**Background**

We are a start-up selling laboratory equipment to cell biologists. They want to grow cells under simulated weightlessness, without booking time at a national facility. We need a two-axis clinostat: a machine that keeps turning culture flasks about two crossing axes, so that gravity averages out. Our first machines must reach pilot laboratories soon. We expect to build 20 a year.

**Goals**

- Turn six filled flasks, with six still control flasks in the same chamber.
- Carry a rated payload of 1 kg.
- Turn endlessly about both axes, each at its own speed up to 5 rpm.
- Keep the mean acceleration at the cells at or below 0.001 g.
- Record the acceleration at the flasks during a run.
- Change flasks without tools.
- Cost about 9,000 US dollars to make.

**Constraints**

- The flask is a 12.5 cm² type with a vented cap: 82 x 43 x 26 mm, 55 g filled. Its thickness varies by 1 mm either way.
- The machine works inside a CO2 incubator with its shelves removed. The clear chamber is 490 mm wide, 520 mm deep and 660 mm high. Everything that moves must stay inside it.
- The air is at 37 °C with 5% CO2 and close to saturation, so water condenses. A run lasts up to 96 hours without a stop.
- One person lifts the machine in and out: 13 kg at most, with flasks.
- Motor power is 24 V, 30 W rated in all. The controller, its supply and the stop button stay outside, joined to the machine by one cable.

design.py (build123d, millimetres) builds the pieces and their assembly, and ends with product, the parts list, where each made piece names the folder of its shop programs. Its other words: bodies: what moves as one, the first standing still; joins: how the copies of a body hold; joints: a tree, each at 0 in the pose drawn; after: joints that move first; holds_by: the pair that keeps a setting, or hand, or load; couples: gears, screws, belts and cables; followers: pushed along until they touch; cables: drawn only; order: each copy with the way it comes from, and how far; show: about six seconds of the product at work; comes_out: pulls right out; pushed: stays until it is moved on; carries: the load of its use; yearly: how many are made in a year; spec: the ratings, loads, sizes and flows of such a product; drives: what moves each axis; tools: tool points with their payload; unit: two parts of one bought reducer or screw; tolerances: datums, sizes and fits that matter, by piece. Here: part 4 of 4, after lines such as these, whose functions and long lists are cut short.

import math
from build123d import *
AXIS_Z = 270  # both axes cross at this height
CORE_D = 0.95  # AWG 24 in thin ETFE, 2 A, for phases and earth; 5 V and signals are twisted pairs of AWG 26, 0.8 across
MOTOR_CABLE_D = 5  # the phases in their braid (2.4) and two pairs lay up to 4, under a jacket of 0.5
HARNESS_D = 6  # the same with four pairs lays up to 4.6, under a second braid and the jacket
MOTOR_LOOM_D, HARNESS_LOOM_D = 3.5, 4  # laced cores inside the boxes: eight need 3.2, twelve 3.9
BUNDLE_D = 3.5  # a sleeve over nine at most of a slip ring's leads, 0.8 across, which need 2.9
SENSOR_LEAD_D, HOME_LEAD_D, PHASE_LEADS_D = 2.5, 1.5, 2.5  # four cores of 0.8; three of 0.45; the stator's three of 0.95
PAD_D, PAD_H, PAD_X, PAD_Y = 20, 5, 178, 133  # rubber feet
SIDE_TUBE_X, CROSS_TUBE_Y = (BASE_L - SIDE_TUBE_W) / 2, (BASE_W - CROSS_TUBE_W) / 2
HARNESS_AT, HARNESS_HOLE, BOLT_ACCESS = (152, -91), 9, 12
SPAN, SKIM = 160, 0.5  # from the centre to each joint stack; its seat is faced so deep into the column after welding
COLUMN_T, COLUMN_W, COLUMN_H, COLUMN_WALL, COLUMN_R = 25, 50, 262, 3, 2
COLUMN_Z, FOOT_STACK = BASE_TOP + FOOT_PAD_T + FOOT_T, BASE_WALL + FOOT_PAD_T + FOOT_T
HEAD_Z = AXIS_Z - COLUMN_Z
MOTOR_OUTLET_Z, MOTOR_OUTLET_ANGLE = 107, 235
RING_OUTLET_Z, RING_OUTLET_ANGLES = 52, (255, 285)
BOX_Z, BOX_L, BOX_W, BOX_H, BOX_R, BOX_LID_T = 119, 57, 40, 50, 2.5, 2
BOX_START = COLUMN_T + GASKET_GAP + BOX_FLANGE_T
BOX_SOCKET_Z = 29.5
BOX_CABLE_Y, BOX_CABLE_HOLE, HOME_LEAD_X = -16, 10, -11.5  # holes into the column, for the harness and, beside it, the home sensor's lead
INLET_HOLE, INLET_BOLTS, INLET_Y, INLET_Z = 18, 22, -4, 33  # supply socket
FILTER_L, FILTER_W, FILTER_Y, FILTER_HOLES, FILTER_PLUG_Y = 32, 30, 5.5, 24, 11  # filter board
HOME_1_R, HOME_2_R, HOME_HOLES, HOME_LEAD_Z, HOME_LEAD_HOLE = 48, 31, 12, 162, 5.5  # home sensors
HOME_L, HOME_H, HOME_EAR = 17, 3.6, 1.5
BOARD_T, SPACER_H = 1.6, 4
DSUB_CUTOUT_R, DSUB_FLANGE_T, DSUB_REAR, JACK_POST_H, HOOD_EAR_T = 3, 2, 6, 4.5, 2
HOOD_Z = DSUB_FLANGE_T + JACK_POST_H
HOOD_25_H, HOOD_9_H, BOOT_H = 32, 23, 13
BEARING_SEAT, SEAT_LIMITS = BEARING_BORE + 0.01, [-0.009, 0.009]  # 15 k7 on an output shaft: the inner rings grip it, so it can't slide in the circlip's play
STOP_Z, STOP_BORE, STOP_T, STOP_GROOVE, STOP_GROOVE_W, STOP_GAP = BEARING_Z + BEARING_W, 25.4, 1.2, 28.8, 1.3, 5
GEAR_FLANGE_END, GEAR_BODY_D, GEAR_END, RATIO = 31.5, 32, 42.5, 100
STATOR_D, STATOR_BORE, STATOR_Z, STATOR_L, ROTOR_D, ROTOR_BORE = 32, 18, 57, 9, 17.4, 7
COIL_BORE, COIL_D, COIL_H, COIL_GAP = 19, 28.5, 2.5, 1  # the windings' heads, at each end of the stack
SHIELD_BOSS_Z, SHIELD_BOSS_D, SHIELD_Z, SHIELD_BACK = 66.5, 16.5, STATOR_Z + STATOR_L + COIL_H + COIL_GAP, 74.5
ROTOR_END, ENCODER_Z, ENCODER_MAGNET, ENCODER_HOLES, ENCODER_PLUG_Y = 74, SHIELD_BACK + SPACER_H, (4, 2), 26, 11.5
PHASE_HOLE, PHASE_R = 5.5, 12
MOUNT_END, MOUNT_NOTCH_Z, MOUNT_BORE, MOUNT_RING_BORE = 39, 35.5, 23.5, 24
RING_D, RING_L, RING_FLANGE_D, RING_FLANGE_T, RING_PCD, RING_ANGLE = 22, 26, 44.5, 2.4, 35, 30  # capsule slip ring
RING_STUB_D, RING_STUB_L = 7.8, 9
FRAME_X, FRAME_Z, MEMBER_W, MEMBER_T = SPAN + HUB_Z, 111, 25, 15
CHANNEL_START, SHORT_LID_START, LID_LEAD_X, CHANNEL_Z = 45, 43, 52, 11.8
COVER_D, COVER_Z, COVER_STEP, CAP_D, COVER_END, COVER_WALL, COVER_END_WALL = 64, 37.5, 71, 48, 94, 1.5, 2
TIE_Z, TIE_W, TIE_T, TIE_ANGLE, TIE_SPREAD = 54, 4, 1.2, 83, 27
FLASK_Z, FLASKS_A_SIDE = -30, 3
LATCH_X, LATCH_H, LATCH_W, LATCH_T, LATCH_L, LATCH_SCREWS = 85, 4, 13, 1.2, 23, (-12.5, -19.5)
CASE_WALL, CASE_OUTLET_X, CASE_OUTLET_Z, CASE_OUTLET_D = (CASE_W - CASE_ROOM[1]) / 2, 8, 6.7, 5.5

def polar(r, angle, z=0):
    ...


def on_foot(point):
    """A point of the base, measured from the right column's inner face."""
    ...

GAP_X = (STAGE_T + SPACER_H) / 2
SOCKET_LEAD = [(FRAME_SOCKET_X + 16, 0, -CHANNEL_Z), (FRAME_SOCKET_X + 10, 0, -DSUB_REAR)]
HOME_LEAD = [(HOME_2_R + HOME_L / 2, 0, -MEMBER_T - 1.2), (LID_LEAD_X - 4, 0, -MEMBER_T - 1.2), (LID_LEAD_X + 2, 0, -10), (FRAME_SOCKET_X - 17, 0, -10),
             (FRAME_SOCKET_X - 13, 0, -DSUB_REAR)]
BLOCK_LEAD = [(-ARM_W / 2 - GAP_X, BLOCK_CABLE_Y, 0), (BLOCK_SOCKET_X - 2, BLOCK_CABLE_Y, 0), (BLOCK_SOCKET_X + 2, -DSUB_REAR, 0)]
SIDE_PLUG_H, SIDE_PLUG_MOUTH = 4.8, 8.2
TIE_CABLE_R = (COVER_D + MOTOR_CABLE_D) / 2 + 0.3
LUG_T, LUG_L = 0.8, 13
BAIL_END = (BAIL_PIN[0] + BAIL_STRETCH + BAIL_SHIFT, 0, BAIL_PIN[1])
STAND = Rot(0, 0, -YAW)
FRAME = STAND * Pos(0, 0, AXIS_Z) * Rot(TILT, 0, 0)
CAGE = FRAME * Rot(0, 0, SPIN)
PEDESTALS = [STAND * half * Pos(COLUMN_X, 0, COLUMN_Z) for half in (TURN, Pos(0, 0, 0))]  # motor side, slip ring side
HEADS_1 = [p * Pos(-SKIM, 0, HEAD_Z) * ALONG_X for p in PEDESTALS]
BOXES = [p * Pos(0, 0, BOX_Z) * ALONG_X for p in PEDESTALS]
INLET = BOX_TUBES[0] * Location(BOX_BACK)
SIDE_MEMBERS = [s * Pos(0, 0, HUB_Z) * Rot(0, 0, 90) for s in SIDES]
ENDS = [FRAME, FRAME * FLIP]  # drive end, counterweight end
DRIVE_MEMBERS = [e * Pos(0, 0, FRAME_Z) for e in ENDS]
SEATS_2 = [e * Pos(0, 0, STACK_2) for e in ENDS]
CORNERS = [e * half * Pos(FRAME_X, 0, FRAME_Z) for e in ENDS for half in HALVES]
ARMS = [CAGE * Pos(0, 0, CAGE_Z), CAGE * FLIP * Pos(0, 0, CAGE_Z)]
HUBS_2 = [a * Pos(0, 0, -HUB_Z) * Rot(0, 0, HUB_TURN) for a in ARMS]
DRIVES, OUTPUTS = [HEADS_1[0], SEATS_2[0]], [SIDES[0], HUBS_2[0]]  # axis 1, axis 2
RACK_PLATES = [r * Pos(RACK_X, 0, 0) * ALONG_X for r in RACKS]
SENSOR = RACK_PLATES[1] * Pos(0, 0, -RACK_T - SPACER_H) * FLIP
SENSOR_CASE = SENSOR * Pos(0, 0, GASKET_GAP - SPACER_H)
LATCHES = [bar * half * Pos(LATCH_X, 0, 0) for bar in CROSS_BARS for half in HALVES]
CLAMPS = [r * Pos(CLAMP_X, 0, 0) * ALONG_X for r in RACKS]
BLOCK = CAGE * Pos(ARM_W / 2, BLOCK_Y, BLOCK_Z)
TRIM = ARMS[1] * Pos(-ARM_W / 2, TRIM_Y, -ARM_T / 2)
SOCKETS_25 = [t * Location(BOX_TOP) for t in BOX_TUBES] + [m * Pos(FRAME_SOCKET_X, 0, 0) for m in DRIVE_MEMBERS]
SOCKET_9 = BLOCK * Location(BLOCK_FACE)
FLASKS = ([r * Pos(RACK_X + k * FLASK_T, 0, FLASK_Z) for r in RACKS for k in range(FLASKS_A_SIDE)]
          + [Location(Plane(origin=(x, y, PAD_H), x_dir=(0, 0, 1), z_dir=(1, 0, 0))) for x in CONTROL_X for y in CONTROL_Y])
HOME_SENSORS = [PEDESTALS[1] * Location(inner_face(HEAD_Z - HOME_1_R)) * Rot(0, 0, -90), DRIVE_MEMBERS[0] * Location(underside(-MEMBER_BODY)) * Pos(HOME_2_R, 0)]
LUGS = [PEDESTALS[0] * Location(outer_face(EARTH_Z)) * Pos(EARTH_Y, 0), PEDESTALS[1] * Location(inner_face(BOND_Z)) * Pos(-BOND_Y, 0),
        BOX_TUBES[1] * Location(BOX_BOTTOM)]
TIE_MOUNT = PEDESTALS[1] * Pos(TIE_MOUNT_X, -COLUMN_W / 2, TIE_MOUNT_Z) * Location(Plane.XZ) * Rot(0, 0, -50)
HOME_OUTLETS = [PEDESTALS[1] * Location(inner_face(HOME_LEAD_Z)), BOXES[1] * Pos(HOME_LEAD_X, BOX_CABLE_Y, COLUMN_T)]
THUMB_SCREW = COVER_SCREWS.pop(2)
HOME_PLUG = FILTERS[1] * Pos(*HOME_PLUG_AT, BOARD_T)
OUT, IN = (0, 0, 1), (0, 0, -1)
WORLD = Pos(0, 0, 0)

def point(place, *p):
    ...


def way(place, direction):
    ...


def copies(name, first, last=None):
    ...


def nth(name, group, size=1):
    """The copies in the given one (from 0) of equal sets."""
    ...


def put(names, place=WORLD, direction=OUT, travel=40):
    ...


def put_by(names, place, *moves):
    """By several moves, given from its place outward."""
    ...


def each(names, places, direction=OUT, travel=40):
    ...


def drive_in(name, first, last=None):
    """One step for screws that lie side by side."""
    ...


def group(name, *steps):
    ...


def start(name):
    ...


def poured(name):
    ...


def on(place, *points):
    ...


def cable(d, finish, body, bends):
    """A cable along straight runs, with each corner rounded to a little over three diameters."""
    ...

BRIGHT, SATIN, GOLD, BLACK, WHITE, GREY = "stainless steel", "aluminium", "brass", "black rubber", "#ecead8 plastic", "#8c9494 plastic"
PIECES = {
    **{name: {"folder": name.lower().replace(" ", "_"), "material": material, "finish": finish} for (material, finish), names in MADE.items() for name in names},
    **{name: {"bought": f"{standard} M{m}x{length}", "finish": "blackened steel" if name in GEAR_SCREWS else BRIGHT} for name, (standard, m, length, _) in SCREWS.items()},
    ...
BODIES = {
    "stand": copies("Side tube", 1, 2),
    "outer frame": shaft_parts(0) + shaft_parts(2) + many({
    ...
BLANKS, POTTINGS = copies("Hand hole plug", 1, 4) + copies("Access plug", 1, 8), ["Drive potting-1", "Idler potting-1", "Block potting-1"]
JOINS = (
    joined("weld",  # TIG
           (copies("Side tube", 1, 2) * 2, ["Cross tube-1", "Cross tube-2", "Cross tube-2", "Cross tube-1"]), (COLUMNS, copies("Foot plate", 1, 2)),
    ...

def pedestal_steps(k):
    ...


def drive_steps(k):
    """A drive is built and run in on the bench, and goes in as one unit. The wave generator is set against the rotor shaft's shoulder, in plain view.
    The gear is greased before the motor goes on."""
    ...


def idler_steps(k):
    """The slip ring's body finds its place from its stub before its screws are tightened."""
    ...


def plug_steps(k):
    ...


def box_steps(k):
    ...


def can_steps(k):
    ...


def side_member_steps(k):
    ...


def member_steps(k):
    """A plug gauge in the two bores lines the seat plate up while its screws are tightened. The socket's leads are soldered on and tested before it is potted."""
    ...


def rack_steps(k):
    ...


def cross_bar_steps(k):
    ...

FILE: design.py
def latch_steps(k):
    return [put(nth("Latch base", k), LATCHES[k]), drive_in("Latch screw", 2 * k + 1, 2 * k + 2), put(nth("Latch lever", k) + nth("Latch bail", k), LATCHES[k])]


def flask(k):
    return [f"{name}-{k + 1}" for name in ("Flask", "Medium", "Flask cap")]


def side_frame_steps(k):
    return [put(nth("Side frame", k), RACK_PLATES[k]), drive_in("Rod screw", 4 * k + 1, 4 * k + 4), drive_in("Flare screw", 4 * k + 1, 4 * k + 4)]


def loading_steps(k):
    r = RACK_PLATES[k]
    return [*[put(flask(FLASKS_A_SIDE * k + n), r, travel=110) for n in range(FLASKS_A_SIDE)],
            group(f"clamp {k + 1}", start(f"Clamp bar-{k + 1}"), put(nth("Guide pin", k, 2), r, IN), put(nth("Clamp pad", k), r, IN)), put(f"@clamp {k + 1}", r)]


def guard_steps(k):
    """The splices are made and laid in the corner first. Guard and screws come in from the side that the cage leaves free."""
    aside = (0, 60 if k < 2 else -60, 0)
    return [put_by(nth("Corner guard", k), CORNERS[k], (-2, 0, -2), aside), put_by(nth("Lid screw", k + 8, 2), CORNERS[k], (0, 0, -7), aside)]


COVER = SEATS_2[0]
ORDER = [
    # Each weldment is drilled, bored and finished before anything is fitted to it
    start("Side tube-1"), put("Cross tube-1"), put("Side tube-2"), put("Cross tube-2"), put(copies("Foot pad", 1, 2)),
    *pedestal_steps(0), *pedestal_steps(1),
    put("Tray-1", WORLD, IN), drive_in("Tray screw", 1, 8), put(copies("Rubber foot", 1, 4), WORLD, IN), put("Rating plate-1"),
    put("Home sensor-1", HOME_SENSORS[0]), drive_in("Home screw", 1, 2), *each(copies("Lead grommet", 1, 2), HOME_OUTLETS, travel=15), put("Tie mount-1", TIE_MOUNT),
    *box_steps(0), *box_steps(1), put(BLANKS, WORLD, IN, 10), *[step for k in range(3) for step in (put(nth("Cable lug", k), LUGS[k]), drive_in("Earth screw", k + 1))],
    *[put(flask(k)) for k in range(2 * FLASKS_A_SIDE, len(FLASKS))],
    *drive_steps(0), *idler_steps(0),
    *side_member_steps(0), *side_member_steps(1), put("Home magnet-1", SIDE_MEMBERS[1], travel=10),
    *can_steps(0), *can_steps(1), put("Supply plug-1", INLET, travel=20),
    # A clamp draws each corner up to its member's shoulder while its screws are tightened.
    put(copies("Frame corner", 3, 4), ENDS[1]), drive_in("Corner screw", 11, 12), drive_in("Corner screw", 15, 16),
    group("cage",
          group("drive end", *member_steps(0), *drive_steps(1), put("Cover O-ring-1", COVER, travel=50),
                group("cover", start("Drive cover-1"), put("Cover grommet-1", COVER), drive_in("Port screw", 1)), put("@cover", COVER, travel=70),
                *[drive_in("Cover screw", k) for k in (1, 2, 3)], put("Thumb screw-1", THUMB_SCREW, travel=15), *plug_steps(2), {"put": ["Cable tie-1"], "in_place": "tied"},
                group("arm", start("Cage arm-1"), put("Home magnet-2", ARMS[0], travel=10)), put("@arm", ARMS[0], IN), drive_in("Cage hub screw", 1, 2)),
          group("weight end", *member_steps(1), *idler_steps(1),
                put(copies("Pillar", 1, 2), SEATS_2[1]), put("Counterweight-1", SEATS_2[1]), put("Weight bush-1", SEATS_2[1]),
                group("weight box", start("Weight box-1"), put("Weight lid-1", SEATS_2[1]), put("Lid grommet-1", SEATS_2[1])), put("@weight box", SEATS_2[1], travel=90),
                drive_in("Weight screw", 1, 2), *plug_steps(3), put("Cage arm-2", ARMS[1], IN), drive_in("Cage hub screw", 3, 4), put("Arm bush-1", ARMS[1], IN)),
          start("Stage-1"), *[put(nth("Cage dowel", k, 2), ARMS[k], travel=15) for k in (0, 1)], *cross_bar_steps(0), *cross_bar_steps(1), *rack_steps(0), *rack_steps(1),
          put("@weight end", ARMS[1]), drive_in("Stage screw", 3, 4), put(copies("Cage bar", 1, 2), ARMS[0], travel=150), drive_in("Bar screw", 3, 4),
          put("@drive end", ARMS[0]), drive_in("Stage screw", 1, 2), drive_in("Bar screw", 1, 2),
          put("Trim weight-1", TRIM, (-1, 0, 0), 100), drive_in("Trim screw", 1, 2),
          group("socket block", start("Socket block-1"), put("Cage socket-1", SOCKET_9), put(copies("Jack post", 9, 10), SOCKET_9), put("Cage plug-1", SOCKET_9),
                drive_in("Plug screw", 9, 10), poured("Block potting-1"), put("Block bush-1", BLOCK, (-1, 0, 0), 15)),
          put("@socket block", CAGE, (1, 0, 0), 100), drive_in("Block screw", 1, 2),
          put(copies("Tie rod", 1, 4), CAGE, (1, 0, 0), 200), *side_frame_steps(0), *side_frame_steps(1),
          put(copies("Rod set screw", 1, 2), ARMS[0], travel=10), put(copies("Rod set screw", 3, 4), ARMS[1], travel=10),
          *loading_steps(0), *loading_steps(1), *[step for k in range(4) for step in latch_steps(k)]),
    put("@cage", FRAME, travel=340), drive_in("Corner screw", 9, 10), drive_in("Corner screw", 13, 14),
    put(copies("Frame corner", 1, 2), FRAME), *[drive_in("Corner screw", k, k + 1) for k in (1, 3, 5, 7)],
    *[step for k in range(4) for step in guard_steps(k)],
]

# Electrics. The controller outside the incubator holds the 24 V supply, both servo drivers and the latching stop button, which cuts the drivers' power.
#   Motor rails: three phases for each motor, 24 V, 0.7 A rated, 1.6 A peak, from its driver; plugs, slip rings and wires bear 2 A.
#   Sensor rail: 5 V, 0.3 A from the controller; each encoder takes 95 mA at most. On the filter boards encoder and home sensors have one resettable fuse, the accelerometer another.
#   Encoders: each board sends its rotor's absolute angle over an RS-485 pair of its own, 5000 times a second, with a checksum. A spoilt frame is dropped, and the
#     next one gives commutation and position afresh; ten in a row stop both axes.
#   Motor 1, encoder 1, 8 ways: U V W, earth, ground, encoder + and -, 5 V. Supply socket, filter board 1, left D-sub, encoder board 1, and from there to the stator.
#   Base harness, 12 ways from the supply socket to J1 of filter board 2: U V W, earth, 5 V, home 1, ground, home 2, encoder + and -, accelerometer + and -.
#   Slip ring 1, 12 ways from J2 of that board by the right D-sub: U V W, earth, the two fused 5 V, ground, home 2, encoder + and -, accelerometer + and -.
#     Its phases and earth take one white bundle, the other eight leads the second.
#   Motor 2, encoder 2, the same 8 ways, and home sensor 2: slip ring 1, frame channel, upper D-sub. Home sensor 1: its own 3-way plug, J3 of filter board 2.
#   Accelerometer, 4 ways (5 V, ground, its RS-485 pair): slip ring 1, lower D-sub, slip ring 2, the cage's D-sub. That ring's spare leads are cut back and sealed.
#   The potted sockets' leads meet slip ring 1's under the corner guards, in sealed crimp splices; ground branches to both. The splices aren't drawn
#   Earth: the green wire on the left column; the black lead bonds the right box to its column (the anodising is masked under the lugs). The earth way joins the
#     phases' braid of each run to the next, across slip ring 1 too; the boards' screws bond it to the columns and to both motors, and so to the turning frame.
#   There is no brake and no fan.
#   In use the drivers are set to 1 N m: 20 N on a finger 50 mm from an axis. The incubator's door is the guard.
# Each cable is threaded with its crimp contacts on, and these are then pushed into the plug's housing; they come out again with the release tool.
# The boxes and the slip ring's can hold 80 mm of slack so that they come off; it is not drawn
FILTER_TOP = COLUMN_T + SPACER_H + BOARD_T + 8
HOOD_MOUTH = (0, 0, HOOD_Z + HOOD_25_H - 6)
SOCKET_AT, SOCKET_BACK = BOX_START + BOX_SOCKET_Z, BOX_H / 2 - DSUB_REAR
INLET_AT, INLET_BACK = BOX_START + INLET_Z, 8 - BOX_W / 2
LOW_PLUG, HIGH_PLUG = FILTER_Y - FILTER_PLUG_Y - 0.5, FILTER_Y + FILTER_PLUG_Y - 0.5
CORE_Z, SERVICE_R = ENCODER_Z + BOARD_T + SIDE_PLUG_H / 2, 15
HARNESS_Z, HARNESS_X, HARNESS_DROP = PAD_H + 6.5, SIDE_TUBE_X - 5, COLUMN_WALL + HARNESS_D / 2 + 0.3
HARNESS_END = (0, BOX_CABLE_Y, COLUMN_T + 12)  # in each box the jacket ends here, and the laced cores go on


def down_the_column(k):
    x, y = on_foot(HARNESS_AT)
    return on(BOXES[k], HARNESS_END, (0, BOX_CABLE_Y, HARNESS_DROP)) + on(PEDESTALS[k], (HARNESS_DROP, 0, 72), (x, y, 20), (x, y, HARNESS_Z - COLUMN_Z))


def frame_lead(k):
    x, side = FRAME_X - CHANNEL_Z, BUNDLE_D / 2 + 0.05
    return on(ENDS[k], (SPAN + MOUNT_END - RING_STUB_L, 0, side), (x, 0, side), (x, 0, FRAME_Z - CHANNEL_Z)) + on(DRIVE_MEMBERS[k], *SOCKET_LEAD)


def ring_lead(angle):
    x, r, top = math.copysign(2.2, polar(1, angle)[0]), 14.5, 79
    return (on(SOCKETS_25[1], (0, x, HOOD_MOUTH[2]), (0, x, HOOD_Z + HOOD_25_H + 5))
            + on(HEADS_1[1], polar(34, angle, RING_OUTLET_Z), polar(r, angle, RING_OUTLET_Z), polar(r, angle, top), (x, 8, top), (x, 8, MOUNT_END + RING_L)))


def service_coil(drive, top):
    """Behind an encoder the cable is stripped, and its loose cores lie in one turn, so that the cover lifts clear of the plug. One core is drawn"""
    turn = [polar(SERVICE_R, angle, ENCODER_Z + 8) for angle in (-30, 30, 90, 150, 210)]
    return on(drive, (0, ENCODER_PLUG_Y - SIDE_PLUG_MOUTH, CORE_Z), polar(SERVICE_R - 3, -90, CORE_Z), *turn, (0, 0, ENCODER_Z + 8), (0, 0, top))


JACKET_END = COVER_END - COVER_END_WALL - 1
DOWN_ANGLE, UP_ANGLE = TIE_ANGLE + TIE_SPREAD, TIE_ANGLE - TIE_SPREAD
CABLES = [
    cable(11, BLACK, "stand", on(INLET, (0, 0, 36), (0, 0, 80)) + on(STAND, (-232, 100, 290), (-300, 100, 500))),  # from the controller
    cable(2.5, "#1f7a45 plastic", "stand", on(LUGS[0], (LUG_L, 0, 1.8), (LUG_L + 8, 0, 1.8)) + on(STAND, (-204, -34, 100))
          + on(WORLD, (-213, 118, 45), (-241, 102, 1.3), (-238, -48, 1.3))),
    cable(2, BLACK, "stand", on(LUGS[1], (LUG_L, 0, 1.8), (LUG_L + 7, 0, 1.8)) + on(TIE_MOUNT, (-7, 0, 3), (22, 0, 3))
          + on(PEDESTALS[1], (39, -28, 78)) + on(LUGS[2], (LUG_L + 9, 0, 1.8), (LUG_L, 0, 1.8))),
    cable(MOTOR_LOOM_D, BLACK, "stand", on(BOXES[0], (INLET_BACK, LOW_PLUG, INLET_AT - 3), (0, LOW_PLUG, INLET_AT - 3), (0, LOW_PLUG, FILTER_TOP))),
    cable(MOTOR_LOOM_D, BLACK, "stand", on(BOXES[0], (0, HIGH_PLUG, FILTER_TOP), (0, HIGH_PLUG, SOCKET_AT - 5), (0, SOCKET_BACK, SOCKET_AT))),
    cable(MOTOR_CABLE_D, BLACK, "stand", on(SOCKETS_25[0], HOOD_MOUTH, (0, 0, HOOD_Z + HOOD_25_H + 15))
          + on(HEADS_1[0], polar(48, MOTOR_OUTLET_ANGLE, MOTOR_OUTLET_Z), (0, 0, MOTOR_OUTLET_Z), (0, 0, JACKET_END))),
    cable(HARNESS_LOOM_D, BLACK, "stand", on(BOXES[0], (INLET_BACK, INLET_Y - 5, INLET_AT + 3), (0, BOX_CABLE_Y, INLET_AT + 3), HARNESS_END)),
    cable(HARNESS_D, BLACK, "stand", down_the_column(0)
          + on(WORLD, (-HARNESS_AT[0], CROSS_TUBE_Y, HARNESS_Z), (HARNESS_X, CROSS_TUBE_Y, HARNESS_Z), (HARNESS_X, -50, HARNESS_Z)) + down_the_column(1)[::-1]),
    cable(HARNESS_LOOM_D, BLACK, "stand", on(BOXES[1], HARNESS_END, (0, BOX_CABLE_Y, 70), (-6, HIGH_PLUG, 70), (-6, HIGH_PLUG, FILTER_TOP))),
    cable(HARNESS_LOOM_D, BLACK, "stand", on(BOXES[1], (8, LOW_PLUG, FILTER_TOP), (8, LOW_PLUG, SOCKET_AT - 5), (2, SOCKET_BACK, SOCKET_AT - 5))),
    cable(HOME_LEAD_D, BLACK, "stand", on(PEDESTALS[1], (-1.8, 0, HEAD_Z - HOME_1_R - HOME_L / 2), (-5.2, 0, HOME_LEAD_Z), (14, 0, HOME_LEAD_Z))
          + on(BOXES[1], (HOME_LEAD_X, BOX_CABLE_Y, 14), (HOME_LEAD_X, BOX_CABLE_Y, 48)) + on(HOME_PLUG, (0, -0.5, 17.4), (0, -0.5, 8))),
    *[cable(BUNDLE_D, WHITE, "stand", ring_lead(angle)) for angle in RING_OUTLET_ANGLES],
    *[cable(PHASE_LEADS_D, BLACK, body, on(d, (0, -PHASE_R, SHIELD_Z - COIL_GAP), (0, -PHASE_R, ENCODER_Z))) for body, d in zip(("stand", "outer frame"), DRIVES)],
    *[cable(CORE_D, BLACK, body, service_coil(d, JACKET_END)) for body, d in zip(("stand", "outer frame"), DRIVES)],
    *[cable(BUNDLE_D, WHITE, "outer frame", frame_lead(k)) for k in (0, 1)],
    cable(MOTOR_CABLE_D, BLACK, "outer frame",
          on(COVER, (0, 0, JACKET_END), (0, 0, 110), (7, 35, 108), polar(TIE_CABLE_R, DOWN_ANGLE, 68), polar(TIE_CABLE_R, DOWN_ANGLE, 24),
             polar(TIE_CABLE_R, UP_ANGLE, 24), polar(TIE_CABLE_R, UP_ANGLE, 68), (36, 28, 111)) + on(SOCKETS_25[2], (0, 0, 66), HOOD_MOUTH)),
    cable(MOTOR_CABLE_D, BLACK, "outer frame", on(SEATS_2[1], (0, 0, MOUNT_END + RING_L), (0, 0, 128), (62, 0, 128)) + on(SOCKETS_25[3], (0, 0, 72), HOOD_MOUTH)),
    cable(HOME_LEAD_D, BLACK, "outer frame", on(DRIVE_MEMBERS[0], *HOME_LEAD)),
    cable(SENSOR_LEAD_D, WHITE, "cage", on(HUBS_2[1], (0, 0, MOUNT_END - RING_STUB_L))
          + on(CAGE, (0, 0, -66), (-GAP_X, -4, -54), (-GAP_X, -8, -38), (-GAP_X, -43, -31), (-GAP_X, -42, 48)) + on(BLOCK, *BLOCK_LEAD)),
    cable(SENSOR_LEAD_D, BLACK, "cage", on(SOCKET_9, (0, 0, HOOD_Z + HOOD_9_H - 6), (0, 0, HOOD_Z + HOOD_9_H + 10))
          + on(CAGE, (GAP_X, CASE_OUTLET_X, 60), (GAP_X, CASE_OUTLET_X, 32)) + on(SENSOR_CASE, (CASE_OUTLET_X, 25, CASE_OUTLET_Z), (CASE_OUTLET_X, 14, CASE_OUTLET_Z))
          + on(SENSOR, (CASE_OUTLET_X, 11, BOARD_T + 1))),
]

AXES = {"outer": ("stand", "outer frame", DRIVES[0]), "cage": ("outer frame", "cage", DRIVES[1])}
LATCH_OPEN, BAIL_OPEN = 120, 130
LATCHED = (1, 2, 2, 1)  # the clamp that each latch holds

product = {
    "name": "Two-axis clinostat for culture flasks",
    "yearly": 20,
    "pieces": PIECES,
    "bodies": BODIES,
    "joins": JOINS,
    "joints": [
        *[{"name": name, "type": "hinge", "on": base, "moves": link, "at": [0, 0, AXIS_Z], "axis": way(place, OUT)} for name, (base, link, place) in AXES.items()],
        *[{"name": f"{name} rotor", "type": "hinge", "on": base, "moves": f"rotor {k + 1}", "at": point(place, 0, 0, STATOR_Z), "axis": way(place, OUT)}
          for k, (name, (base, _, place)) in enumerate(AXES.items())],
        *[{"name": f"latch {k + 1}", "type": "hinge", "on": "cage", "moves": f"lever {k + 1}", "at": point(place, 0, 0, LATCH_H), "axis": way(place, (0, 1, 0)),
           "range": [0, LATCH_OPEN], "holds_by": [f"Latch lever-{k + 1}", f"Latch base-{k + 1}"]} for k, place in enumerate(LATCHES)],
        *[{"name": f"bail {k + 1}", "type": "hinge", "on": f"lever {k + 1}", "moves": f"bail {k + 1}", "at": point(place, *BAIL_END), "axis": way(place, (0, -1, 0)),
           "range": [0, BAIL_OPEN]} for k, place in enumerate(LATCHES)],
        *[{"name": f"clamp {k + 1}", "type": "slide", "on": "cage", "moves": f"clamp {k + 1}", "at": point(CLAMPS[k], 0, 0, 0), "axis": way(CLAMPS[k], OUT), "range": [0, 8],
           "comes_out": True, "holds_by": [f"Latch bail-{latches[0]}", f"Latch lever-{latches[0]}"],
           "after": {f"latch {n}": LATCH_OPEN for n in latches}} for k, latches in enumerate(((1, 4), (2, 3)))],
    ],
    "followers": [{"joint": f"bail {k + 1}", "between": [f"Latch bail-{k + 1}", f"Clamp bar-{n}"], "pushed": True} for k, n in enumerate(LATCHED)],
    "couples": [{"follows": f"{name} rotor", "drive": name, "ratio": -RATIO, "between": [f"Wave generator-{k + 1}", f"Flexspline-{k + 1}"], "unit": True}
                for k, name in enumerate(AXES)],
    "drives": [{"joint": name, "by": [f"Stator-{k + 1}", f"Rotor-{k + 1}"], "rated": 2.4, "peak": 4.8, "speed": 30, "brake": False} for k, name in enumerate(AXES)],
    "tools": [{"on": "Stage-1", "at": [0, 0, AXIS_Z], "payload_kg": 1}],
    "carries": [{"on": ["Rack plate-1", "Rack plate-2"], "newtons": 10}],
    "tolerances": {"Output shaft": {"features": [{"at": [0, 0, STOP_Z], "d": BEARING_SEAT, "size": SEAT_LIMITS, "ra": 0.8}]}},
    "cables": CABLES,
    "order": ORDER,
    "show": [{"move": {"outer": 200, "cage": 310}, "seconds": 3.5, "steady": True}, {"move": {"outer": 360, "cage": 720}, "seconds": 3.5, "steady": True}],
    "spec": {"grams": 11000, "volts": 24, "watts": 30},
}
